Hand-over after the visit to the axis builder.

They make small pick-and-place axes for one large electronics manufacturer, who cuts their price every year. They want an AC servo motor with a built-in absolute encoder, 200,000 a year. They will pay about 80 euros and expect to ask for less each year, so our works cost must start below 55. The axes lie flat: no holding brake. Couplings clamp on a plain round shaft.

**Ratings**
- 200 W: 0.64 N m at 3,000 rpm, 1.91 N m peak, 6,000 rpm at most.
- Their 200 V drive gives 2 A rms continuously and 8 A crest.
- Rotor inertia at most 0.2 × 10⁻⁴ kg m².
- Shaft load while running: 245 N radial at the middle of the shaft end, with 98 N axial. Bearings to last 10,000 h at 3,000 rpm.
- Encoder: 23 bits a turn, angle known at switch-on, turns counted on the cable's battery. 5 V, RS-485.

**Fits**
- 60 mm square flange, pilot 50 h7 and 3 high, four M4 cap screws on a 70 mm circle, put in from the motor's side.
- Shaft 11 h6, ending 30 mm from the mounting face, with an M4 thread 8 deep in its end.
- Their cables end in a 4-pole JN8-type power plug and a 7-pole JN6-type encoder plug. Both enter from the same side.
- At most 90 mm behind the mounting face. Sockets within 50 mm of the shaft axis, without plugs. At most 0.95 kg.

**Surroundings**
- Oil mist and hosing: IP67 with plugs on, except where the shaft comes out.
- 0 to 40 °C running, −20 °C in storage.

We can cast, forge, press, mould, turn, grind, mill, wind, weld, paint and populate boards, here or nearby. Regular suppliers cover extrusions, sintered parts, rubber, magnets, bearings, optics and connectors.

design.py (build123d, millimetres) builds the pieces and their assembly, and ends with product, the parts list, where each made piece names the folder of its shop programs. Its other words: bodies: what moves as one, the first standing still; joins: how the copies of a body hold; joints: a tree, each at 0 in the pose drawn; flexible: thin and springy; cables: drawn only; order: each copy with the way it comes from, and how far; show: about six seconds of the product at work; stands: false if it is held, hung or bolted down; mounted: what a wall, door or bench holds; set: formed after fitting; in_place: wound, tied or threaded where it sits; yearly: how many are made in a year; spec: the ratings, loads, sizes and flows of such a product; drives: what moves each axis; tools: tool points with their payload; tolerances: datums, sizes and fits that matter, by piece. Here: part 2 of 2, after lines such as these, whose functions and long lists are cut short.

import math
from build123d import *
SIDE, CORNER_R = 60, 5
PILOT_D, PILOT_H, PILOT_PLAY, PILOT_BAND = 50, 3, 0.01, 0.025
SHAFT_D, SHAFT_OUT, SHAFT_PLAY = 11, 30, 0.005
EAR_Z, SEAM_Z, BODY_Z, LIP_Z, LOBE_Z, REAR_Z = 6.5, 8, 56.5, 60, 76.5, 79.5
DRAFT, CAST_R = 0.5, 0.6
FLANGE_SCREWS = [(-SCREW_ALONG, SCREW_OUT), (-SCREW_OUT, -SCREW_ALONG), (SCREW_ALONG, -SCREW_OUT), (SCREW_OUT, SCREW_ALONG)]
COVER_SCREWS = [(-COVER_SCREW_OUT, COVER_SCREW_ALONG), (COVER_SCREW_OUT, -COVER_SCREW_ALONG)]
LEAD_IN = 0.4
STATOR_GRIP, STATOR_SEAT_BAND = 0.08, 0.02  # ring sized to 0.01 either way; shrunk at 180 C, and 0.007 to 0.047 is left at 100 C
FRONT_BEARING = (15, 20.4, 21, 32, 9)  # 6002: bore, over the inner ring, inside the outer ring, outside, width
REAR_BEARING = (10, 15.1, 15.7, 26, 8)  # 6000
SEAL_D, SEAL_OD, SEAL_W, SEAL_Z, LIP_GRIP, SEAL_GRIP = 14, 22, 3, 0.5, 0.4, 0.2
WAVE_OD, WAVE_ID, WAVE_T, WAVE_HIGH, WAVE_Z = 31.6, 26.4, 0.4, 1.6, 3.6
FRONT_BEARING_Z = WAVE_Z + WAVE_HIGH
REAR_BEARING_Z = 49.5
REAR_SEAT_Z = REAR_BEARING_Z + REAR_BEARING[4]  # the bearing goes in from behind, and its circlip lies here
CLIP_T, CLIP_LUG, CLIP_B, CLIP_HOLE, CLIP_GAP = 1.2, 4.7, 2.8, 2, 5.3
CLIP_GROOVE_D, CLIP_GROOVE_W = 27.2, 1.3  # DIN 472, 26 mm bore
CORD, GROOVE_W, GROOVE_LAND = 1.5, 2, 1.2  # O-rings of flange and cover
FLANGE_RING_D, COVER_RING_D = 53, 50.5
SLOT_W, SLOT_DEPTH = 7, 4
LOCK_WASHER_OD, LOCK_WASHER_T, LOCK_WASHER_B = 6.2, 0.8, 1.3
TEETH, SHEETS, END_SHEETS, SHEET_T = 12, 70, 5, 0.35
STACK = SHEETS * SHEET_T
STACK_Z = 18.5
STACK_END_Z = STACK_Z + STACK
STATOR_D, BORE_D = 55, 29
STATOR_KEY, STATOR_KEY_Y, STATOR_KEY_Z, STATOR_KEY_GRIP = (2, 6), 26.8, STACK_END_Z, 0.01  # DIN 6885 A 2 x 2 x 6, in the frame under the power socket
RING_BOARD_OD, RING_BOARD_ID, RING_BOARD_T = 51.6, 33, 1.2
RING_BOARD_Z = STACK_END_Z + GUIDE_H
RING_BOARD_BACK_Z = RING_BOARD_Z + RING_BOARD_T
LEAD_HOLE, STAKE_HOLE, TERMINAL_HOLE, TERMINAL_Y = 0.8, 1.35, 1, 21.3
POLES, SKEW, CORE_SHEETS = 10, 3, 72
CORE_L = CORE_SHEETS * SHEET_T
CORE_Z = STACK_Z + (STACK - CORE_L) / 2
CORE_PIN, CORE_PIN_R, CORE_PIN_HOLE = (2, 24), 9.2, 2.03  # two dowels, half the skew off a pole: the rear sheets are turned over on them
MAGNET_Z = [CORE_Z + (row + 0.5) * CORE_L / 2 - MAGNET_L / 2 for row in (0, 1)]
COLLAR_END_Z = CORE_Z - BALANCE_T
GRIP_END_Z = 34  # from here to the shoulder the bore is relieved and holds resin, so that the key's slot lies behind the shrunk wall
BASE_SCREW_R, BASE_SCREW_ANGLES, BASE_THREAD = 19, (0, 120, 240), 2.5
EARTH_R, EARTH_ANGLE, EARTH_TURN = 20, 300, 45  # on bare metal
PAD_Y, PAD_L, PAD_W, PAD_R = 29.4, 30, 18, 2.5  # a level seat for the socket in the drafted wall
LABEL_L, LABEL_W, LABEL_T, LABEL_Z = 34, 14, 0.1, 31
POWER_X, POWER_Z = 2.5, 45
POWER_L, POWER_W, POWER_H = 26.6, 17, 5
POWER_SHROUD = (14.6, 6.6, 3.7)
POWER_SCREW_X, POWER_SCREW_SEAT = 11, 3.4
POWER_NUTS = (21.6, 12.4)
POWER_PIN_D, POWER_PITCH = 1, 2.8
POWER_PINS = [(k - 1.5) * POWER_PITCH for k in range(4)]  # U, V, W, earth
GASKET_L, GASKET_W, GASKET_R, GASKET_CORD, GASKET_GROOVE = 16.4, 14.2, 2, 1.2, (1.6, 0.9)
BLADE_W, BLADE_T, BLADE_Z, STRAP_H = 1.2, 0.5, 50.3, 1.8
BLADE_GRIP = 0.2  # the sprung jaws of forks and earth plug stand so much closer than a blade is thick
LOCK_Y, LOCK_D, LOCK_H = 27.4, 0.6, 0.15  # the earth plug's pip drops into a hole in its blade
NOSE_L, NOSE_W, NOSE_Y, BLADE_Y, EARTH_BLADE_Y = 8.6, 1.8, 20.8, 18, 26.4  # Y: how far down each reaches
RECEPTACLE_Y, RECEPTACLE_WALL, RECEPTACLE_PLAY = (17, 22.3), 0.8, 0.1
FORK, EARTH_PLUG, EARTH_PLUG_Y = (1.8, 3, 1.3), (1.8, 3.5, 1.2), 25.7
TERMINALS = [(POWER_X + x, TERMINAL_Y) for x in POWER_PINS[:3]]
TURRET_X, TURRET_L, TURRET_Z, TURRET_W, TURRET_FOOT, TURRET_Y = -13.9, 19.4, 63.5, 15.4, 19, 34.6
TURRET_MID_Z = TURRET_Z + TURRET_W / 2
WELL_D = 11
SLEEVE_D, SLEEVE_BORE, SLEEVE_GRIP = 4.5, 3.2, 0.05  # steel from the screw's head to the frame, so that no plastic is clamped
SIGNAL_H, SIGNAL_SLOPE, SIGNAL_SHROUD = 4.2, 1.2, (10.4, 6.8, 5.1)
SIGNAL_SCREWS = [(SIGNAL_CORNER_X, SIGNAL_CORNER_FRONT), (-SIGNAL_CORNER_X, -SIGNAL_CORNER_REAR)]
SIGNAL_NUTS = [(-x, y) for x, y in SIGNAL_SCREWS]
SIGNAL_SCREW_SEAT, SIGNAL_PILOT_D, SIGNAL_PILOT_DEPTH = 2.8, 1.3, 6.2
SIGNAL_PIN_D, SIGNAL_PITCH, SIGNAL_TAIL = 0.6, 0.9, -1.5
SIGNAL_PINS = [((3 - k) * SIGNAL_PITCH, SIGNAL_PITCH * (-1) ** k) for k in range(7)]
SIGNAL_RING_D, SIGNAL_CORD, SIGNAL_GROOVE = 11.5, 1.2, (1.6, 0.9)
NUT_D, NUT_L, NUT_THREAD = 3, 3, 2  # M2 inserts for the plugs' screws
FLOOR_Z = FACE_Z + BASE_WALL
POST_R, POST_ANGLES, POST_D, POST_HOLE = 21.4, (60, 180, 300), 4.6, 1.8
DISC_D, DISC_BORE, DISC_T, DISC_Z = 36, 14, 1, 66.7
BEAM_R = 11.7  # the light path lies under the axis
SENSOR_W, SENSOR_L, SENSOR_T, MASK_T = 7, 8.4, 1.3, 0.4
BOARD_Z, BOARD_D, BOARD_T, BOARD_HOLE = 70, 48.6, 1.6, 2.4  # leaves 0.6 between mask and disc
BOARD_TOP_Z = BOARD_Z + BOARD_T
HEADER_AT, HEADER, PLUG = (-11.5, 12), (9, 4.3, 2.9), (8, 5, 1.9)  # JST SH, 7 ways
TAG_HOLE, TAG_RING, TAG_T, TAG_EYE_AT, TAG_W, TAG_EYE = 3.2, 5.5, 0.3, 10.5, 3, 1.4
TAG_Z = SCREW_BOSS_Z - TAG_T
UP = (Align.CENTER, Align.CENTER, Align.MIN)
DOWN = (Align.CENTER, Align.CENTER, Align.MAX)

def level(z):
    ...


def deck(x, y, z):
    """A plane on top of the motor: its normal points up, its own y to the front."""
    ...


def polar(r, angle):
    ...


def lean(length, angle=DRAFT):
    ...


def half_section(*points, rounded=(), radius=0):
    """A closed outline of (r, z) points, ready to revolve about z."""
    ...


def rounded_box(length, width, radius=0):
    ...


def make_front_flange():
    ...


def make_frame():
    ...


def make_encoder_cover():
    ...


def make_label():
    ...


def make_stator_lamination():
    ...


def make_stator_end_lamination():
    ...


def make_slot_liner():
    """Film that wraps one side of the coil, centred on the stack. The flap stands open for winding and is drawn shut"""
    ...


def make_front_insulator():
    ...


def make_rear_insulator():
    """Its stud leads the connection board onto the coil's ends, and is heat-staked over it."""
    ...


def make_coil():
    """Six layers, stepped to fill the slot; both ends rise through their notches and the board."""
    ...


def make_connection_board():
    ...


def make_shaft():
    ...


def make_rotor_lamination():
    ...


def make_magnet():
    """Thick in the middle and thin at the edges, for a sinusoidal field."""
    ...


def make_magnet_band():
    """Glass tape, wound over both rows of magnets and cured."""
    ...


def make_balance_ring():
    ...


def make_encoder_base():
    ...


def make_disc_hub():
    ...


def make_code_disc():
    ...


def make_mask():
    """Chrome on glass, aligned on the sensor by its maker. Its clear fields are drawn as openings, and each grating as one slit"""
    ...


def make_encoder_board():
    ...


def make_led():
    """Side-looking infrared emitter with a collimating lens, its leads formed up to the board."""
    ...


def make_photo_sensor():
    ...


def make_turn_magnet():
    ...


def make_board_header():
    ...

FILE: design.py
def make_harness_plug():
    with BuildPart() as plug:
        Box(PLUG[0] - 0.04, PLUG[1], PLUG[2] - 0.04, align=(Align.CENTER, Align.MIN, Align.CENTER))
        with Locations((PLUG[0] / 2, 0, 0.4)):  # key
            Box(0.5, PLUG[1] - 1, 0.5, align=(Align.CENTER, Align.MIN, Align.CENTER))
        with Locations((0, PLUG[1], 0)):  # finger grip
            Box(HEADER[0], 1, PLUG[2] + 0.6, align=(Align.CENTER, Align.MAX, Align.CENTER))
    return plug.part


# ======================================================================== sockets


def shroud(length, width, height, z, floor):
    """A socket's collar on the level z, and its keyed mouth down to the level floor."""
    with BuildSketch() as mouth:
        Rectangle(length - 1.6, width - 1.6)
        chamfer(mouth.vertices().group_by(Axis.Y)[-1], 0.9)
    with BuildPart() as collar:
        extrude(level(z) * rounded_box(length, width, 0.9), amount=height)
        chamfer(collar.faces().sort_by(Axis.Z)[-1].edges(), 0.25)
    with BuildPart() as hollow:
        extrude(level(floor) * mouth.sketch, amount=z + height - floor)
    return collar.part, hollow.part


def gasket_band(width):
    with BuildSketch() as band:
        RectangleRounded(GASKET_L + width, GASKET_W + width, GASKET_R + width / 2)
        RectangleRounded(GASKET_L - width, GASKET_W - width, GASKET_R - width / 2, mode=Mode.SUBTRACT)
    return band.sketch


def cranked_pin(end_y):
    """A round pin, a strap to the rear, and a blade down to the height end_y."""
    back = POWER_Z - BLADE_Z
    with BuildPart() as pin:
        add(make_contact(POWER_PIN_D, STRAP_H, POWER_H + POWER_SHROUD[2] - 1.2))
        with BuildSketch(Plane.YZ):
            Polygon((BLADE_W / 2, STRAP_H), (BLADE_W / 2, STRAP_H + BLADE_T), (back - BLADE_T / 2, STRAP_H + BLADE_T), (back - BLADE_T / 2, end_y - PAD_Y),
                    (back + BLADE_T / 2, end_y - PAD_Y), (back + BLADE_T / 2, STRAP_H), align=None)
        extrude(amount=BLADE_W / 2, both=True)
        chamfer(pin.edges().filter_by(Axis.X).group_by(Axis.Z)[0], 0.15)
    return pin.part


def make_power_pin():
    return cranked_pin(BLADE_Y)


def make_earth_pin():
    with BuildPart() as pin:
        add(cranked_pin(EARTH_BLADE_Y))
        with Locations(Plane((0, POWER_Z - BLADE_Z, LOCK_Y - PAD_Y), z_dir=(0, 1, 0))):
            Cylinder(LOCK_D / 2, 2 * BLADE_T, mode=Mode.SUBTRACT)
    return pin.part


def make_power_socket():
    collar, mouth = shroud(*POWER_SHROUD, POWER_H, POWER_H - 1)
    with BuildPart() as socket:
        with BuildSketch() as plan:
            RectangleRounded(POWER_L, POWER_W, 1.5)
            SlotCenterToCenter(2 * POWER_SCREW_X, 6.8)
            fillet([v for v in plan.vertices() if abs(abs(v.X) - POWER_L / 2) < 0.01 and abs(v.Y) < 4], 1.5)
        extrude(amount=POWER_H)
        fillet(socket.faces().sort_by(Axis.Z)[-1].edges(), 0.4)
        add(collar)
        add(mouth, mode=Mode.SUBTRACT)
        with BuildSketch():  # the nose
            with Locations((POWER_PINS[1], POWER_Z - BLADE_Z)):
                RectangleRounded(NOSE_L, NOSE_W, 0.6)
        extrude(amount=NOSE_Y - PAD_Y)
        chamfer(socket.faces().sort_by(Axis.Z)[0].edges(), 0.3)
        extrude(gasket_band(GASKET_GROOVE[0]), amount=GASKET_GROOVE[1], mode=Mode.SUBTRACT)
        with Locations((0, 0, POWER_H)):
            with GridLocations(2 * POWER_SCREW_X, 0, 2, 1):
                CounterBoreHole(2.3 / 2, 4.8 / 2, POWER_H - POWER_SCREW_SEAT)
            with GridLocations(*POWER_NUTS, 2, 2):
                Hole(NUT_THREAD / 2 + 0.1, 0.6)
                with Locations((0, 0, -0.6)):
                    Cylinder(NUT_D / 2, NUT_L, align=DOWN, mode=Mode.SUBTRACT)
        with GridLocations(POWER_PITCH, 0, 4, 1):
            add(make_power_pin(), mode=Mode.SUBTRACT)
    return socket.part


def make_board_contact():
    """A sprung fork for one blade, and its leg; z = 0 is the back of the board."""
    mid, mouth = BLADE_Z - RING_BOARD_BACK_Z, NOSE_Y - 0.2
    with BuildPart() as contact:
        with Locations((0, mouth, mid)):
            Box(*FORK, align=(Align.CENTER, Align.MAX, Align.CENTER))
            Box(FORK[0], mouth - BLADE_Y + 0.1, BLADE_T - BLADE_GRIP, align=(Align.CENTER, Align.MAX, Align.CENTER), mode=Mode.SUBTRACT)
        with BuildSketch(Plane.YZ):
            Polygon((mouth - 1, mid - FORK[2] / 2), (mouth - 1, 0), (TERMINAL_Y + 0.4, 0), (TERMINAL_Y + 0.4, 0.4), (mouth - 0.6, 0.4), (mouth - 0.6, mid - FORK[2] / 2), align=None)
        extrude(amount=BLADE_W / 2, both=True)
        with Locations((0, TERMINAL_Y)):
            Cylinder(TERMINAL_HOLE / 2 - 0.1, RING_BOARD_T, align=DOWN)
    return contact.part


def make_board_receptacle():
    """Its mouth looks up at the frame's window and takes the socket's nose; z = 0 is the back of the board."""
    (low, high), mid, play = RECEPTACLE_Y, BLADE_Z - RING_BOARD_BACK_Z, 2 * RECEPTACLE_PLAY
    with BuildPart() as receptacle:
        with Locations((0, (low + high) / 2)):
            Box(NOSE_L + play + 2 * RECEPTACLE_WALL, high - low, mid + (NOSE_W + play) / 2 + RECEPTACLE_WALL, align=UP)
        extrude(deck(0, high, mid) * rounded_box(NOSE_L + play, NOSE_W + play), amount=NOSE_Y - 0.2 - high, mode=Mode.SUBTRACT)
        chamfer(receptacle.faces().sort_by(Axis.Y)[-1].inner_wires()[0].edges(), LEAD_IN)
        with GridLocations(POWER_PITCH, 0, len(TERMINALS), 1):
            add(make_board_contact(), mode=Mode.SUBTRACT)
            with Locations((0, NOSE_Y - 0.2, mid)):
                Box(*FORK, align=(Align.CENTER, Align.MAX, Align.CENTER), mode=Mode.SUBTRACT)
    return receptacle.part


def make_earth_plug():
    with BuildPart() as plug:
        Box(*EARTH_PLUG, align=(Align.CENTER, Align.MIN, Align.CENTER))
        with Locations((0, EARTH_BLADE_Y - EARTH_PLUG_Y - 0.1)):
            Box(BLADE_W + 0.1, EARTH_PLUG[1], BLADE_T - BLADE_GRIP, align=(Align.CENTER, Align.MIN, Align.CENTER), mode=Mode.SUBTRACT)
        with Locations((0, LOCK_Y - EARTH_PLUG_Y, (BLADE_GRIP - BLADE_T) / 2)):
            Cone(LOCK_D / 2, LOCK_D / 2 - LOCK_H, LOCK_H, align=UP)
    return plug.part


def make_encoder_socket():
    collar, mouth = shroud(*SIGNAL_SHROUD, SIGNAL_H, SIGNAL_H - 1)
    with BuildPart() as socket:
        with BuildSketch(Plane.YZ):  # the front face slopes back
            Polygon((-TURRET_W / 2, 0), (TURRET_W / 2, 0), (TURRET_W / 2 - SIGNAL_SLOPE, SIGNAL_H), (-TURRET_W / 2, SIGNAL_H), align=None)
        extrude(amount=TURRET_L / 2 - 0.2, both=True)
        fillet(socket.edges().filter_by(lambda e: abs(e.tangent_at().Z) > 0.5), 0.9)
        add(collar)
        add(mouth, mode=Mode.SUBTRACT)
        Cone(WELL_D / 2 - 0.3, WELL_D / 2 - 0.05, 1, align=DOWN)  # pilot in the turret's well
        with Locations((0, 0, -1)):
            Cylinder(WELL_D / 2 - 1.1, 2, align=UP, mode=Mode.SUBTRACT)
        with BuildSketch():
            Circle((SIGNAL_RING_D + SIGNAL_CORD + SIGNAL_GROOVE[0]) / 2)
            Circle((SIGNAL_RING_D + SIGNAL_CORD - SIGNAL_GROOVE[0]) / 2, mode=Mode.SUBTRACT)
        extrude(amount=SIGNAL_GROOVE[1], mode=Mode.SUBTRACT)
        with Locations((0, 0, SIGNAL_H)):
            with Locations(*SIGNAL_SCREWS):
                CounterBoreHole(1.8 / 2, 3.2 / 2, SIGNAL_H - SIGNAL_SCREW_SEAT)
            with Locations(*SIGNAL_NUTS):
                Hole(NUT_D / 2, NUT_L)
            with Locations(*SIGNAL_PINS):
                Hole(SIGNAL_PIN_D / 2)
    return socket.part


def make_power_gasket():
    with BuildPart() as gasket:
        with BuildSketch(Plane.XZ):
            with Locations((GASKET_L / 2, 0)):
                Circle(GASKET_CORD / 2)
        sweep(path=rounded_box(GASKET_L, GASKET_W, GASKET_R).wire())
    return gasket.part


def make_contact(d, tail, tip):
    with BuildPart() as pin:
        with Locations((0, 0, tail)):
            Cylinder(d / 2, tip - tail, align=UP)
        fillet(pin.edges().sort_by(Axis.Z)[-1], d / 3)
    return pin.part


def make_socket_nut():
    with BuildPart() as nut:
        Cylinder(NUT_D / 2, NUT_L, align=DOWN)
        Hole(NUT_THREAD / 2)
    return nut.part


# ======================================================================== standard parts


def make_bearing_ring(inside, outside, width):
    with BuildPart() as ring:
        Cylinder(outside / 2, width, align=UP)
        Hole(inside / 2)
        chamfer(ring.edges().filter_by(GeomType.CIRCLE), 0.3)
    return ring.part


def make_lip_seal():
    """The lip points outward, so that oil and water press it onto the shaft."""
    lip, outer, web = (SEAL_D - LIP_GRIP) / 2, (SEAL_OD + SEAL_GRIP) / 2, SEAL_W - 1
    with BuildPart() as seal:
        revolve(half_section((outer - 0.3, 0), (outer, 0.3), (outer, SEAL_W), (lip + 1, SEAL_W), (lip, 1), (lip, 0.6), (lip + 0.8, 0.3), (lip + 1.6, web), (outer - 1, web), (outer - 1, 0)), Axis.Z)
    return seal.part


def make_wave_washer():
    turns, wave = [math.radians(10 * i) for i in range(36)], (WAVE_HIGH - WAVE_T) / 2
    rims = [Edge.make_spline([(d / 2 * math.cos(a), d / 2 * math.sin(a), wave + wave * math.cos(3 * a)) for a in turns], periodic=True) for d in (WAVE_ID, WAVE_OD)]
    with BuildPart() as washer:
        extrude(Face.make_surface_from_curves(*rims), amount=WAVE_T, dir=(0, 0, 1))
    return washer.part


def make_circlip():
    outer = CLIP_GROOVE_D / 2
    reach, across = outer - CLIP_LUG + CLIP_HOLE, CLIP_GAP / 2 + CLIP_HOLE
    turn = math.asin(across / reach)
    with BuildPart() as ring:
        with BuildSketch() as flat:
            Circle(outer + CLIP_B)
            with Locations((0, -0.2 * CLIP_B)):
                Circle(outer - 0.8 * CLIP_B, mode=Mode.SUBTRACT)
            with Locations(Location((0, 0, 0), (0, 0, math.degrees(turn)))):
                with Locations((-CLIP_GAP / 4, -outer)):
                    Rectangle(2 * CLIP_HOLE + CLIP_GAP / 2, 2 * CLIP_LUG)
            mirror(about=Plane.YZ)
            Circle(outer, mode=Mode.INTERSECT)
            Rectangle(CLIP_GAP, 2 * outer, align=(Align.CENTER, Align.MAX), mode=Mode.SUBTRACT)
            fillet(flat.vertices(), 0.2 * CLIP_B)
            with Locations(*[(side * across, -reach * math.cos(turn)) for side in (-1, 1)]):
                Circle(CLIP_HOLE / 2, mode=Mode.SUBTRACT)
        extrude(amount=CLIP_T)
    return ring.part


def make_o_ring(bore, cord):
    with BuildPart() as ring:
        Torus((bore + cord) / 2, cord / 2)
    return ring.part


def make_cover_sleeve():
    with BuildPart() as sleeve:
        Cylinder(SLEEVE_D / 2, LOBE_Z - BODY_Z, align=UP)
        Hole(SLEEVE_BORE / 2)
    return sleeve.part


def make_core_pin():
    with BuildPart() as pin:
        Cylinder(CORE_PIN[0] / 2, CORE_PIN[1], align=UP)
        chamfer(pin.edges().filter_by(GeomType.CIRCLE), 0.2)
    return pin.part


def make_stator_key():
    width, length = STATOR_KEY
    with BuildPart() as key:
        with BuildSketch():
            SlotOverall(length, width, rotation=90)
        extrude(amount=width)
        chamfer(key.edges().filter_by(Plane.XY), 0.15)
    return key.part


def make_lock_washer():
    with BuildPart() as washer:
        Cylinder(LOCK_WASHER_OD / 2, LOCK_WASHER_T, align=UP)
        Hole(LOCK_WASHER_OD / 2 - LOCK_WASHER_B)
        with Locations(Location((LOCK_WASHER_OD / 2, 0, LOCK_WASHER_T / 2), (30, 0, 0))):
            Box(LOCK_WASHER_OD / 2, 0.25, 4 * LOCK_WASHER_T, mode=Mode.SUBTRACT)
    return washer.part


def make_earth_tag():
    with BuildPart() as tag:
        with BuildSketch():
            Circle(TAG_RING / 2)
            SlotCenterPoint((TAG_EYE_AT / 2, 0), (TAG_EYE_AT, 0), TAG_W)
            Circle(TAG_HOLE / 2, mode=Mode.SUBTRACT)
            with Locations((TAG_EYE_AT, 0)):
                Circle(TAG_EYE / 2, mode=Mode.SUBTRACT)
        extrude(amount=TAG_T)
    return tag.part


def make_socket_screw(d, length, head_d, head_h, key, crown):
    """Head on z = 0, shank toward -z; crown is the radius on the head's top edge."""
    with BuildPart() as screw:
        Cylinder(head_d / 2, head_h, align=UP)
        fillet(screw.edges().sort_by(Axis.Z)[-1], crown)
        Cylinder(d / 2, length, align=DOWN)
        chamfer(screw.edges().sort_by(Axis.Z)[0], 0.12 * d)
        with BuildSketch(level(head_h)):
            RegularPolygon(key / 2, 6, major_radius=False)
        extrude(amount=-0.55 * head_h, mode=Mode.SUBTRACT)
    return screw.part


def make_pan_screw(d, length, head_d, head_h, pointed=False):
    with BuildPart() as screw:
        Cylinder(head_d / 2, head_h, align=UP)
        fillet(screw.edges().sort_by(Axis.Z)[-1], 0.55 * head_h)
        point = (0.1 * d, 0.8 * d) if pointed else (0.38 * d, 0.12 * d)
        revolve(half_section((0, 0), (d / 2, 0), (d / 2, point[1] - length), (point[0], -length), (0, -length)), Axis.Z)
        with BuildSketch(level(head_h)):
            Rectangle(0.55 * head_d, 0.13 * head_d)
            Rectangle(0.13 * head_d, 0.55 * head_d)
        extrude(amount=-0.6 * head_h, mode=Mode.SUBTRACT)
    return screw.part


# ======================================================================== assembly

MOTOR = Plane((0, 0, SIDE / 2), x_dir=(-1, 0, 0), z_dir=(0, 1, 0)).location
POWER = MOTOR * deck(POWER_X, PAD_Y, POWER_Z).location
SIGNAL = MOTOR * deck(TURRET_X, TURRET_Y, TURRET_MID_Z).location
OVER = Rot(0, 180, 0)  # turns a piece to face the front
SEGMENTS = [MOTOR * Rot(0, 0, k * 360 / TEETH) for k in range(TEETH)]
MIDDLE_SHEETS = range(END_SHEETS, SHEETS - END_SHEETS)
PLUG_AT = (HEADER_AT[0], HEADER_AT[1] + 0.8 - HEADER[1] / 2, BOARD_TOP_Z + HEADER[2] / 2)


def at(x, y, z, turn=0):
    return MOTOR * Location((x, y, z), (0, 0, turn))


if __name__ == "__main__":
    stator_sheet, rotor_sheet, liner, coil, magnet = make_stator_lamination(), make_rotor_lamination(), make_slot_liner(), make_coil(), make_magnet()
    front_insulator, rear_insulator, balance_ring = make_front_insulator(), make_rear_insulator(), make_balance_ring()
    flange_screw, cover_screw, lock_washer = make_socket_screw(3, 10, 5.5, 3, 2.5, 0.4), make_socket_screw(3, 25, 5.5, 3, 2.5, 0.4), make_lock_washer()
    base_screw, power_screw = make_pan_screw(2.5, 6, 5, 2.1), make_pan_screw(2, 6, 4, 1.6)
    board_screw, turret_screw = make_pan_screw(2.2, 8, 4.2, 1.8, pointed=True), make_pan_screw(1.6, 8, 3, 1.3, pointed=True)
    power_pin, signal_pin = make_power_pin(), make_contact(SIGNAL_PIN_D, SIGNAL_TAIL, SIGNAL_H + SIGNAL_SHROUD[2] - 1.8)
    socket_nut, board_contact, cover_sleeve, core_pin, end_sheet = make_socket_nut(), make_board_contact(), make_cover_sleeve(), make_core_pin(), make_stator_end_lamination()
    assembly = Compound(children=[
        MOTOR * make_frame(),  # Frame-1
        MOTOR * make_front_flange(),  # Front flange-1
        MOTOR * make_encoder_cover(),  # Encoder cover-1
        at(lean(LABEL_Z - SEAM_Z) - SIDE / 2, 0, LABEL_Z) * Rot(0, DRAFT - 90, 0) * make_label(),  # Label-1
        *[at(x, y, SLOT_DEPTH) * OVER * lock_washer for x, y in FLANGE_SCREWS],  # Lock washer
        *[at(x, y, SLOT_DEPTH - LOCK_WASHER_T) * OVER * flange_screw for x, y in FLANGE_SCREWS],  # Flange screw
        *[at(x, y, LOBE_Z) * cover_screw for x, y in COVER_SCREWS],  # Cover screw
        *[at(x, y, BODY_Z) * cover_sleeve for x, y in COVER_SCREWS],  # Cover sleeve
        at(0, 0, SEAM_Z + GROOVE_LAND + GROOVE_W / 2) * make_o_ring(FLANGE_RING_D, CORD),  # Flange O-ring-1
        at(0, 0, BODY_Z + GROOVE_LAND + GROOVE_W / 2) * make_o_ring(COVER_RING_D, CORD),  # Cover O-ring-1
        at(0, 0, SEAL_Z) * make_lip_seal(),  # Lip seal-1
        at(0, 0, WAVE_Z) * make_wave_washer(),  # Wave washer-1
        at(0, 0, FRONT_BEARING_Z) * make_bearing_ring(*FRONT_BEARING[:2], FRONT_BEARING[4]),  # Front bearing inner ring-1
        at(0, 0, FRONT_BEARING_Z) * make_bearing_ring(*FRONT_BEARING[2:]),  # Front bearing outer ring-1
        at(0, 0, REAR_BEARING_Z) * make_bearing_ring(*REAR_BEARING[:2], REAR_BEARING[4]),  # Rear bearing inner ring-1
        at(0, 0, REAR_BEARING_Z) * make_bearing_ring(*REAR_BEARING[2:]),  # Rear bearing outer ring-1
        at(0, 0, REAR_SEAT_Z) * make_circlip(),  # Circlip-1
        *[place * Pos(0, 0, STACK_Z + k * SHEET_T) * stator_sheet for place in SEGMENTS for k in MIDDLE_SHEETS],  # Stator lamination
        *[place * Pos(0, 0, STACK_Z + k * SHEET_T) * end_sheet for place in SEGMENTS for k in range(SHEETS) if k not in MIDDLE_SHEETS],  # Stator end lamination
        MOTOR * deck(0, STATOR_KEY_Y, STATOR_KEY_Z).location * make_stator_key(),  # Stator key-1
        *[place * Pos(0, 0, STACK_Z + STACK / 2) * side * liner for place in SEGMENTS for side in (Rot(0, 0, 0), OVER)],  # Slot liner
        *[place * Pos(0, 0, STACK_Z) * OVER * front_insulator for place in SEGMENTS],  # Front insulator
        *[place * Pos(0, 0, STACK_END_Z) * rear_insulator for place in SEGMENTS],  # Rear insulator
        *[place * Pos(0, 0, STACK_Z) * coil for place in SEGMENTS],  # Coil
        at(0, 0, RING_BOARD_Z) * make_connection_board(),  # Connection board-1
        at(TERMINALS[1][0], 0, RING_BOARD_BACK_Z) * make_board_receptacle(),  # Board receptacle-1
        *[at(x, 0, RING_BOARD_BACK_Z) * board_contact for x, _ in TERMINALS],  # Board contact
        at(POWER_X + POWER_PINS[3], EARTH_PLUG_Y, BLADE_Z) * make_earth_plug(),  # Earth plug-1
        at(*polar(EARTH_R, EARTH_ANGLE), TAG_Z, EARTH_TURN) * make_earth_tag(),  # Earth tag-1
        at(*polar(EARTH_R, EARTH_ANGLE), TAG_Z) * OVER * lock_washer,  # Lock washer-5
        at(*polar(EARTH_R, EARTH_ANGLE), TAG_Z - LOCK_WASHER_T) * OVER * make_pan_screw(3, 6, 5.6, 2.4),  # Earth screw-1
        MOTOR * make_shaft(),  # Shaft-1
        *[(at(0, 0, CORE_Z + k * SHEET_T) if k < CORE_SHEETS / 2 else at(0, 0, CORE_Z + (k + 1) * SHEET_T, SKEW) * OVER) * rotor_sheet for k in range(CORE_SHEETS)],  # Rotor lamination
        *[at(*polar(CORE_PIN_R, side + SKEW / 2), CORE_Z + (CORE_L - CORE_PIN[1]) / 2) * core_pin for side in (0, 180)],  # Core pin
        *[at(0, 0, MAGNET_Z[row], row * SKEW + k * 360 / POLES) * magnet for row in (0, 1) for k in range(POLES)],  # Magnet
        at(0, 0, MAGNET_Z[0]) * make_magnet_band(),  # Magnet band-1
        *[at(0, 0, z) * balance_ring for z in (COLLAR_END_Z, CORE_Z + CORE_L)],  # Balance ring
        MOTOR * make_encoder_base(),  # Encoder base-1
        *[at(*polar(BASE_SCREW_R, a), FLOOR_Z) * base_screw for a in BASE_SCREW_ANGLES],  # Base screw
        at(0, -BEAM_R, FLOOR_Z) * make_led(),  # LED-1
        MOTOR * make_disc_hub(),  # Disc hub-1
        at(0, 0, DISC_Z) * make_code_disc(),  # Code disc-1
        at(0, 0, DISC_Z) * make_turn_magnet(),  # Turn magnet-1
        at(0, 0, DISC_Z) * make_socket_screw(3, 8, 5.7, 1.65, 2, 1.4),  # Hub screw-1
        at(0, 0, BOARD_Z) * make_encoder_board(),  # Encoder board-1
        at(0, -BEAM_R, BOARD_Z) * make_photo_sensor(),  # Photo sensor-1
        at(0, 0, BOARD_Z - SENSOR_T - MASK_T) * make_mask(),  # Mask-1
        *[at(*polar(POST_R, a), BOARD_TOP_Z) * board_screw for a in POST_ANGLES],  # Board screw
        at(*HEADER_AT, BOARD_TOP_Z) * make_board_header(),  # Board header-1
        at(*PLUG_AT) * make_harness_plug(),  # Harness plug-1
        POWER * make_power_socket(),  # Power socket-1
        *[POWER * Pos(x, 0) * power_pin for x in POWER_PINS[:3]],  # Power pin
        POWER * Pos(POWER_PINS[3], 0) * make_earth_pin(),  # Earth pin-1
        *[POWER * Pos(0, 0, POWER_H - 0.6) * place * socket_nut for place in GridLocations(*POWER_NUTS, 2, 2)],  # Power socket nut
        POWER * Pos(0, 0, GASKET_GROOVE[1] / 2) * make_power_gasket(),  # Power gasket-1
        *[POWER * Pos(side * POWER_SCREW_X, 0, POWER_SCREW_SEAT) * power_screw for side in (-1, 1)],  # Power socket screw
        SIGNAL * make_encoder_socket(),  # Encoder socket-1
        *[SIGNAL * Pos(x, y) * signal_pin for x, y in SIGNAL_PINS],  # Encoder pin
        *[SIGNAL * Pos(x, y, SIGNAL_H) * socket_nut for x, y in SIGNAL_NUTS],  # Encoder socket nut
        SIGNAL * Pos(0, 0, SIGNAL_GROOVE[1] / 2) * make_o_ring(SIGNAL_RING_D, SIGNAL_CORD),  # Turret O-ring-1
        *[SIGNAL * Pos(x, y, SIGNAL_SCREW_SEAT) * turret_screw for x, y in SIGNAL_SCREWS],  # Turret screw
    ])


# ======================================================================== product


def copies(name, count, first=1):
    return [f"{name}-{k}" for k in range(first, first + count)]


def point(x, y, z):
    """A point in the motor's own axes, in the product's."""
    return [round(-x, 2), round(z, 2), round(y + SIDE / 2, 2)]


def way(x, y, z):
    return [round(-x, 3), round(z, 3), round(y, 3)]


def put(names, side, travel):
    return {"put": [names] if isinstance(names, str) else names, "from": side, "travel": travel}


def wire(d, colour, *stations):
    return {"d": d, "finish": f"{colour} plastic", "through": [["housing", point(*spot), way(*heading)] for spot, heading in stations]}

def earth_lead():
    """From its plug down through the frame's window, and round behind the board to the tag. The bow is the slack by which the socket lifts off."""
    bow = [((*polar(BOW_R, angle), BOW_Z), (*polar(1, angle - 90), 0)) for angle in (45, 20, -5)]
    return wire(LEAD_D, "green", ((POWER_X + POWER_PINS[3], EARTH_PLUG_Y, BLADE_Z), (0.1, -1, 0.3)), *bow, ((*EARTH_EYE, TAG_Z), (-0.4, -0.6, 0.7)))


def signal_lead(k, colour):
    """From the plug once round a service loop above the board, long enough to lift the cover and unplug it, and up the turret's well."""
    x, mouth, low, high = PLUG_AT[0] + 3 - k, PLUG_AT[1] + PLUG[1], PLUG_AT[2], BOARD_TOP_Z + HEADER[2] + 1
    r, pin_x, pin_z = LOOP_X - x, TURRET_X + SIGNAL_PINS[k][0], TURRET_MID_Z - SIGNAL_PINS[k][1]
    return wire(0.6, colour, ((x, mouth, low), (0, 1, 0)), ((LOOP_X, mouth + r, low), (1, 0, 0)), ((LOOP_X + r, mouth, low + 0.8), (0, -1, 0.1)), ((LOOP_X + r, LOOP_Y, high), (0, -1, 0)),
                ((LOOP_X, LOOP_Y - r, high), (-1, 0, 0)), ((x, LOOP_Y, high), (0, 1, 0)), ((x, HEADER_AT[1] + 1, high), (0, 1, 0)),
                ((pin_x, 23, high - 1), (-0.1, 1, -0.3)), ((pin_x, TURRET_Y + SIGNAL_TAIL, pin_z), (0, 1, 0)))


FRONT, REAR, ABOVE = [0, -1, 0], [0, 1, 0], [0, 0, 1]
LEAD_D, BOW_R, BOW_Z = 1.2, 23, 53
LOOP_X, LOOP_Y = -6, 4
STACKS = [[*copies("Stator end lamination", END_SHEETS, 2 * k * END_SHEETS + 1), *copies("Stator lamination", len(MIDDLE_SHEETS), k * len(MIDDLE_SHEETS) + 1),
           *copies("Stator end lamination", END_SHEETS, (2 * k + 1) * END_SHEETS + 1)] for k in range(TEETH)]
CORE = copies("Rotor lamination", CORE_SHEETS)
EARTH_EYE = [a + b for a, b in zip(polar(EARTH_R, EARTH_ANGLE), polar(TAG_EYE_AT, EARTH_TURN))]
POWER_SOCKET = "power receptacle, JN8 type, 4 poles, with blade tails, 250 V 7 A, IP67"
RECEPTACLE = "right-angle board connector, 3 floating fork contacts for 1.2 x 0.5 blades, 250 V 7 A"
SENSOR = "optical absolute encoder chip with its chrome-on-glass mask: code and line photodiodes, 14-bit interpolator, 23 bits over SPI, 3.3 V 15 mA"
ENCODER_SOCKET = "encoder receptacle, JN6 type, 7 poles, 30 V 1 A, IP67"
CONNECTOR = "wire-to-board connector JST SH, 7 ways, 1 A"
FRONT_BEARING_TYPE = "ball bearing 6002-2RZ C3, 15 x 32 x 9, non-contact seals, greased for life"
REAR_BEARING_TYPE = "ball bearing 6000-2RZ C3, 10 x 26 x 8, non-contact seals, greased for life"


def segment_steps(k):
    outward = way(*polar(1, k * 360 / TEETH), 0)
    return [
        *[put(sheet, REAR, 2) for sheet in STACKS[k]],
        put(f"Front insulator-{k + 1}", FRONT, 5),
        put(f"Rear insulator-{k + 1}", REAR, 5),
        put(f"Slot liner-{2 * k + 1}", outward, 8),
        put(f"Slot liner-{2 * k + 2}", [-v for v in outward], 8),
        {"put": [f"Coil-{k + 1}"], "in_place": "wound"},
    ]


def segment_joins(k):
    stack, coil, rear = STACKS[k], f"Coil-{k + 1}", f"Rear insulator-{k + 1}"
    return [
        *[[a, b, "glue"] for a, b in zip(stack, stack[1:])],  # bonding varnish between the sheets
        [stack[SHEETS // 2], STACKS[k - 1][SHEETS // 2], "weld"],  # a laser seam down each joint, while a collet sizes the ring on its mandrel; one sheet is listed
        [stack[SHEETS // 2], "Frame-1", "glue"],  # the closed ring is shrunk into the frame with heat-conducting resin; listed a segment at a time
        [f"Front insulator-{k + 1}", stack[0], "glue"],  # the dip varnish sets insulators, liners and coil
        [rear, stack[-1], "glue"],
        *[[liner, stack[SHEETS // 2], "glue"] for liner in copies("Slot liner", 2, 2 * k + 1)],
        [coil, rear, "glue"],
        [coil, "Connection board-1", "solder"],
        [rear, "Connection board-1", "stake"],
    ]


product = {
    "name": "AC servo motor, 60 mm flange, 200 W",
    "yearly": 200000,
    "pieces": {
        "Frame": {"folder": "frame", "material": "aluminium A380", "finish": "#aeacab paint"},
        "Front flange": {"folder": "front_flange", "material": "aluminium A380", "finish": "aluminium"},
        "Encoder cover": {"folder": "encoder_cover", "material": "PBT-GF30 V0", "finish": "black plastic"},
        "Label": {"folder": "label", "material": "PET", "finish": "#d4d6dc plastic"},
        "Stator lamination": {"folder": "stator_lamination", "material": "electrical steel M270-35A", "finish": "steel"},
        "Stator end lamination": {"folder": "stator_end_lamination", "material": "electrical steel M270-35A", "finish": "steel"},
        "Slot liner": {"folder": "slot_liner", "material": "PET", "finish": "white plastic"},
        "Front insulator": {"folder": "front_insulator", "material": "PBT-GF30 V0", "finish": "black plastic"},
        "Rear insulator": {"folder": "rear_insulator", "material": "PBT-GF30 V0", "finish": "black plastic", "set": True},
        "Coil": {"folder": "coil", "material": "copper", "finish": "copper", "flexible": True},  # class H enamel over the copper
        "Connection board": {"folder": "connection_board", "material": "FR4", "finish": "green plastic"},
        "Shaft": {"folder": "shaft", "material": "steel C45", "finish": "bright steel"},
        "Rotor lamination": {"folder": "rotor_lamination", "material": "electrical steel M270-35A", "finish": "steel"},
        "Balance ring": {"folder": "balance_ring", "material": "brass C260", "finish": "brass"},
        "Encoder base": {"folder": "encoder_base", "material": "PBT-GF30 V0", "finish": "black plastic"},
        "Disc hub": {"folder": "disc_hub", "material": "aluminium 6061-T6", "finish": "aluminium"},
        "Encoder board": {"folder": "encoder_board", "material": "FR4", "finish": "green plastic"},
        "Power gasket": {"folder": "power_gasket", "material": "rubber NBR", "finish": "black rubber"},
        "Magnet": {"bought": "neodymium arc magnet N50SH, 32 degrees x 12.3, nickel plated", "material": "neodymium magnet", "finish": "nickel", "grams": 1.42},
        "Magnet band": {"bought": "glass-fibre banding tape with epoxy, class H, 25 x 0.1", "material": "glass-fibre epoxy", "finish": "#d8d2a8 plastic", "grams": 0.4},
        "Core pin": {"bought": "ISO2338 2x24"},
        "Stator key": {"bought": "parallel key DIN6885 A 2 x 2 x 6", "material": "steel C45", "finish": "bright steel", "grams": 0.17},
        "Cover sleeve": {"bought": "compression limiter for M3, 3.2 x 4.5 x 20, zinc-plated steel", "material": "steel", "finish": "zinc steel", "grams": 1.23},
        "Front bearing inner ring": {"bought": FRONT_BEARING_TYPE, "material": "bearing steel 100Cr6", "finish": "steel"},
        "Front bearing outer ring": {"bought": FRONT_BEARING_TYPE, "material": "bearing steel 100Cr6", "finish": "steel"},
        "Rear bearing inner ring": {"bought": REAR_BEARING_TYPE, "material": "bearing steel 100Cr6", "finish": "steel"},
        "Rear bearing outer ring": {"bought": REAR_BEARING_TYPE, "material": "bearing steel 100Cr6", "finish": "steel"},
        "Wave washer": {"bought": "wave spring washer for bearing 6201, 31.6 x 26.4 x 0.4, 50 N", "material": "spring steel", "finish": "bright steel", "grams": 0.744, "flexible": True},  # the 6002 has the same 32 outside
        "Circlip": {"bought": "bore circlip DIN 472 26 x 1.2, groove 27.2 x 1.3", "material": "spring steel", "finish": "blackened spring steel", "grams": 1.593},
        "Lip seal": {"bought": "rotary shaft seal 14 x 22 x 3, springless, nbr", "material": "rubber", "finish": "black rubber", "grams": 1.3},
        "Flange O-ring": {"bought": "ORING 53x1.5", "material": "rubber NBR"},
        "Cover O-ring": {"bought": "ORING 50.5x1.5", "material": "rubber NBR"},
        "Turret O-ring": {"bought": "ORING 11.5x1.2", "material": "rubber NBR"},
        "Flange screw": {"bought": "ISO4762 M3x10", "finish": "blackened steel"},
        "Lock washer": {"bought": "spring lock washer M3, DIN 127 B, 3.1 x 6.2 x 0.8", "material": "spring steel", "finish": "blackened steel", "grams": 0.114},
        "Cover screw": {"bought": "ISO4762 M3x25", "finish": "blackened steel"},
        "Earth screw": {"bought": "ISO7045 M3x6"},
        "Earth tag": {"bought": "solder tag M3, straight", "material": "brass, tinned", "finish": "tinned", "grams": 0.105},
        "Base screw": {"bought": "ISO7045 M2.5x6"},
        "Hub screw": {"bought": "ISO7380 M3x8", "finish": "stainless steel"},
        "Board screw": {"bought": "TAPPING 2.2x8"},
        "Power socket screw": {"bought": "ISO7045 M2x6", "finish": "nickel"},
        "Turret screw": {"bought": "TAPPING 1.6x8", "finish": "brass"},
        "Code disc": {"bought": "chrome-on-glass code disc 36 x 14 x 1, 512 lines and a 9-bit absolute track", "material": "glass", "finish": "chrome", "grams": 2.2},
        "Turn magnet": {"bought": "ring magnet 12 x 6 x 2, magnetised across, neodymium", "material": "neodymium magnet", "finish": "nickel", "grams": 1.27},
        "LED": {"bought": "infrared emitter 850 nm, side-looking, with collimating lens, 1.5 V 20 mA", "material": "epoxy", "finish": "clear", "grams": 0.21},
        "Photo sensor": {"bought": SENSOR, "material": "epoxy", "finish": "black plastic", "grams": 0.15},
        "Mask": {"bought": SENSOR, "material": "glass", "finish": "chrome", "grams": 0.05},
        "Board header": {"bought": CONNECTOR, "material": "PA6", "finish": "white plastic", "grams": 0.15},
        "Harness plug": {"bought": CONNECTOR, "material": "PBT", "finish": "white plastic", "grams": 0.1},
        "Power socket": {"bought": POWER_SOCKET, "material": "PBT-GF30 V0", "finish": "black plastic", "grams": 3.4},
        "Power pin": {"bought": POWER_SOCKET, "material": "brass", "finish": "gold", "grams": 0.13},
        "Earth pin": {"bought": POWER_SOCKET, "material": "brass", "finish": "gold", "grams": 0.09},
        "Board receptacle": {"bought": RECEPTACLE, "material": "PA6-GF30 V0", "finish": "white plastic", "grams": 0.2},
        "Board contact": {"bought": RECEPTACLE, "material": "phosphor bronze", "finish": "gold", "grams": 0.06, "flexible": True},
        "Earth plug": {"bought": "crimp terminal, locking receptacle for a 1.2 x 0.5 blade, 0.35 mm2", "material": "brass, tinned", "finish": "tinned", "grams": 0.05, "flexible": True},
        "Power socket nut": {"bought": POWER_SOCKET, "material": "brass", "finish": "brass", "grams": 0.1},
        "Encoder socket": {"bought": ENCODER_SOCKET, "material": "PBT-GF30 V0", "finish": "black plastic", "grams": 1.8},
        "Encoder pin": {"bought": ENCODER_SOCKET, "material": "brass", "finish": "gold", "grams": 0.02},
        "Encoder socket nut": {"bought": ENCODER_SOCKET, "material": "brass", "finish": "brass", "grams": 0.1},
    },
    "bodies": {
        "housing": ["Frame-1"],
        "rotor": ["Shaft-1", *CORE, *copies("Core pin", 2), *copies("Magnet", 2 * POLES), "Magnet band-1", *copies("Balance ring", 2), "Front bearing inner ring-1", "Rear bearing inner ring-1",
                  "Disc hub-1", "Code disc-1", "Turn magnet-1", "Hub screw-1"],
    },
    "joins": [
        *[join for k in range(TEETH) for join in segment_joins(k)],
        *[[name, "Shaft-1", "press"] for name in [*CORE, *copies("Balance ring", 2), "Front bearing inner ring-1", "Rear bearing inner ring-1"]],
        *[[a, b, "glue"] for a, b in zip(CORE, CORE[1:])],  # bonding varnish, baked with the sheets on their pins
        *[[pin, CORE[CORE_SHEETS // 2], "glue"] for pin in copies("Core pin", 2)],
        *[[name, CORE[2 if k < POLES else -3], "glue"] for k, name in enumerate(copies("Magnet", 2 * POLES))],  # bonded to every sheet under it; one is listed
        ["Magnet band-1", "Magnet-1", "glue"],  # its resin sets on every magnet; one is listed
        ["Stator key-1", "Frame-1", "press"],
        *[[contact, "Connection board-1", "solder"] for contact in copies("Board contact", 3)],
        ["Earth plug-1", "Earth pin-1", "clamp"],
        *[[sleeve, "Encoder cover-1", "press"] for sleeve in copies("Cover sleeve", 2)],
        ["Rear bearing outer ring-1", "Frame-1", "glue"],  # retaining compound
        ["Circlip-1", "Frame-1", "snap"],
        ["Lip seal-1", "Front flange-1", "press"],
        ["Code disc-1", "Disc hub-1", "glue"],  # elastic UV adhesive, in the flange's step only
        ["Turn magnet-1", "Disc hub-1", "glue"],
        ["LED-1", "Encoder base-1", "glue"],
        ["LED-1", "Encoder board-1", "solder"],
        ["Photo sensor-1", "Encoder board-1", "solder"],
        ["Board header-1", "Encoder board-1", "solder"],
        ["Label-1", "Frame-1", "glue"],
        ["Hub screw-1", "Shaft-1", "glue"],  # thread locker, as the shaft turns both ways
        *[[screw, "Frame-1", "glue"] for screw in [*copies("Cover screw", 2), *copies("Base screw", 3), *copies("Power socket screw", 2)]],  # thread locker
    ],
    "joints": [{"name": "shaft", "type": "hinge", "on": "housing", "moves": "rotor", "at": point(0, 0, 0), "axis": FRONT}],
    "drives": [{"joint": "shaft", "by": ["Stator lamination-1", "Magnet-1"], "rated": 0.64, "peak": 1.91, "speed": 36000, "brake": False}],  # 6000 rpm at most, 3000 at rated power
    "tools": [{"on": "Shaft-1", "at": point(0, 0, -SHAFT_OUT / 2), "payload_kg": 25}],
    # Rails; all come from the servo drive, which stands in its own cabinet and holds the fuses, the overload protection and the stop circuit (safe torque off):
    #   U, V, W: 200 V class inverter, 1.5 A rms rated, 4.6 A rms (6.5 A crest) at peak torque. Power pins 1 to 3, their blades, the receptacle on the connection board, twelve coils in star.
    #   Earth: the earth pin, its plug, a green and yellow 0.35 mm2 PTFE lead, the tag under the earth screw in the frame; the flange is earthed through its bare seam face.
    #   5 V, 60 mA: encoder pins 1 and 2, harness, encoder board; its regulator gives 3.3 V to controller, line driver, sensor and turn latches.
    #   3.6 V battery, in the encoder cable: pins 3 and 4, through a resistor and a diode that keep it from being charged; it keeps the turn counter alive, and the code track gives the angle within the turn at switch-on.
    #   RS-485 data: pins 5 and 6, clamped by a TVS array at the board's header. Shield: pin 7. The LED is soldered to the board, which switches it.
    "cables": [
        earth_lead(),
        *[signal_lead(k, colour) for k, colour in enumerate(("red", "black", "orange", "brown", "blue", "purple", "grey"))],
    ],
    "order": [
        {"put": ["Shaft-1"]},  # the base of the work: its tip stands on an anvil in the nest, which takes every press from the rear
        put("Balance ring-1", REAR, 50),
        {"group": "core", "steps": [{"put": copies("Core pin", 2)}, *[put(name, REAR, CORE_L) for name in CORE]]},
        put("@core", REAR, 50),  # pressed on as one baked pack
        put("Balance ring-2", REAR, 25),
        *[put(name, way(*polar(1, k // POLES * SKEW + k * 360 / POLES), 0), 6) for k, name in enumerate(copies("Magnet", 2 * POLES))],
        {"put": ["Magnet band-1"], "in_place": "wound"},
        put(["Front bearing inner ring-1", "Front bearing outer ring-1"], FRONT, 48),
        {"group": "flange", "steps": [{"put": ["Front flange-1"]}, put("Lip seal-1", REAR, 16), put("Wave washer-1", REAR, 14), put("Flange O-ring-1", REAR, 8)]},
        put("@flange", FRONT, 48),
        {"group": "wound frame", "steps": [
            {"put": ["Frame-1"]},
            put("Earth tag-1", FRONT, 55),
            put("Lock washer-5", FRONT, 55),
            put("Earth screw-1", FRONT, 60),  # its lead is passed out through the window and tested while the frame is empty
            put("Stator key-1", ABOVE, 8),
            {"group": "stator", "steps": [
                *[step for k in range(TEETH) for step in ({"group": f"segment {k + 1}", "steps": segment_steps(k)}, put(f"@segment {k + 1}", REAR, 40))],
                {"group": "connection board", "steps": [{"put": ["Connection board-1"]}, put(["Board receptacle-1", *copies("Board contact", 3)], REAR, 5)]},
                put("@connection board", REAR, 8),
            ]},
            put("@stator", FRONT, 45),  # the welded ring is carried on an expanding mandrel, and has no loose lead
        ]},
        put("@wound frame", REAR, 60),  # lowered on a slide over the rotor, which stands between centres: a 10 mm guide bar holds its tail through the empty rear seat until the bearing is on
        put(copies("Lock washer", 4), FRONT, 10),
        put(copies("Flange screw", 4), FRONT, 20),
        put(["Rear bearing inner ring-1", "Rear bearing outer ring-1"], REAR, 20),  # along the bar, pressed by its inner ring with the shaft's tip on the anvil; the frame floats on its slide
        put("Circlip-1", REAR, 12),
        put("Power gasket-1", ABOVE, 5),
        {"group": "power socket", "steps": [{"put": ["Power socket-1", *copies("Power pin", 3), "Earth pin-1", *copies("Power socket nut", 4)]}, put("Earth plug-1", [0, 0, -1], 5)]},
        put("@power socket", ABOVE, 15),  # plugs the three phases in
        put(copies("Power socket screw", 2), ABOVE, 12),
        {"group": "encoder base", "steps": [{"put": ["Encoder base-1"]}, put("LED-1", REAR, 10)]},
        put("@encoder base", REAR, 10),
        put(copies("Base screw", 3), REAR, 18),
        put("Disc hub-1", REAR, 16),
        put("Hub screw-1", REAR, 16),
        put("Code disc-1", REAR, 8),  # on the turning shaft, its track is centred within 0.003 under a camera before the adhesive is cured
        put("Turn magnet-1", REAR, 8),
        {"group": "encoder board", "steps": [{"put": ["Encoder board-1"]}, put(["Photo sensor-1", "Mask-1"], FRONT, 5),
                                             put(["Board header-1", "Harness plug-1"], REAR, 5)]},  # the plug comes with the socket, and is pushed in just before the cover closes
        put("@encoder board", REAR, 8),
        put(copies("Board screw", 3), REAR, 12),  # then the angle's error against a master encoder, and its zero against the poles, are stored
        put("Cover O-ring-1", REAR, 20),
        {"group": "cover", "steps": [
            {"put": ["Encoder cover-1"]},
            put(copies("Cover sleeve", 2), REAR, 22),
            put("Turret O-ring-1", ABOVE, 5),
            put(["Encoder socket-1", *copies("Encoder pin", 7), *copies("Encoder socket nut", 2)], ABOVE, 10),
            put(copies("Turret screw", 2), ABOVE, 14),
        ]},
        put("@cover", REAR, 25),
        put(copies("Cover screw", 2), REAR, 30),
        put("Label-1", [1, 0, 0], 5),
    ],
    "show": [
        {"move": {"shaft": 90}, "seconds": 0.8},
        {"move": {"shaft": 180}, "seconds": 0.8},
        {"move": {"shaft": -180}, "seconds": 1.4},
        {"move": {"shaft": 1080}, "seconds": 3, "steady": True},
    ],
    "stands": False,
    "mounted": ["Front flange-1"],
    "tolerances": {
        "Frame": {"features": [{"at": [0, -STATOR_D / 2, (STACK_Z + GRIP_END_Z) / 2], "size": [0, STATOR_SEAT_BAND]}]},  # the stator's shrink fit
        "Front flange": {"features": [{"at": [(PILOT_D - PILOT_PLAY) / 2, 0, -PILOT_H / 2], "size": [round(PILOT_PLAY - PILOT_BAND, 3), PILOT_PLAY]}]},  # pilot 50 h7
    },
    "spec": {
        "grams": 820,
        "size": [SIDE, SHAFT_OUT + REAR_Z, None],
        "volts": 200,
        "watts": 200,
        "ip": 67,  # with both plugs on, and apart from the shaft's passage
        "mates": [["Front flange-1", "PCD 70"], ["Shaft-1", "M4"]],
        "loads": [
            {"on": "Shaft-1", "newtons": 245, "way": [0, 0, -1], "at": point(0, 0, -SHAFT_OUT / 2)},
            {"on": "Shaft-1", "newtons": 98, "way": REAR, "at": point(0, 0, -SHAFT_OUT)},
            {"joint": "shaft", "newton_metres": 1.91},
        ],
    },
}
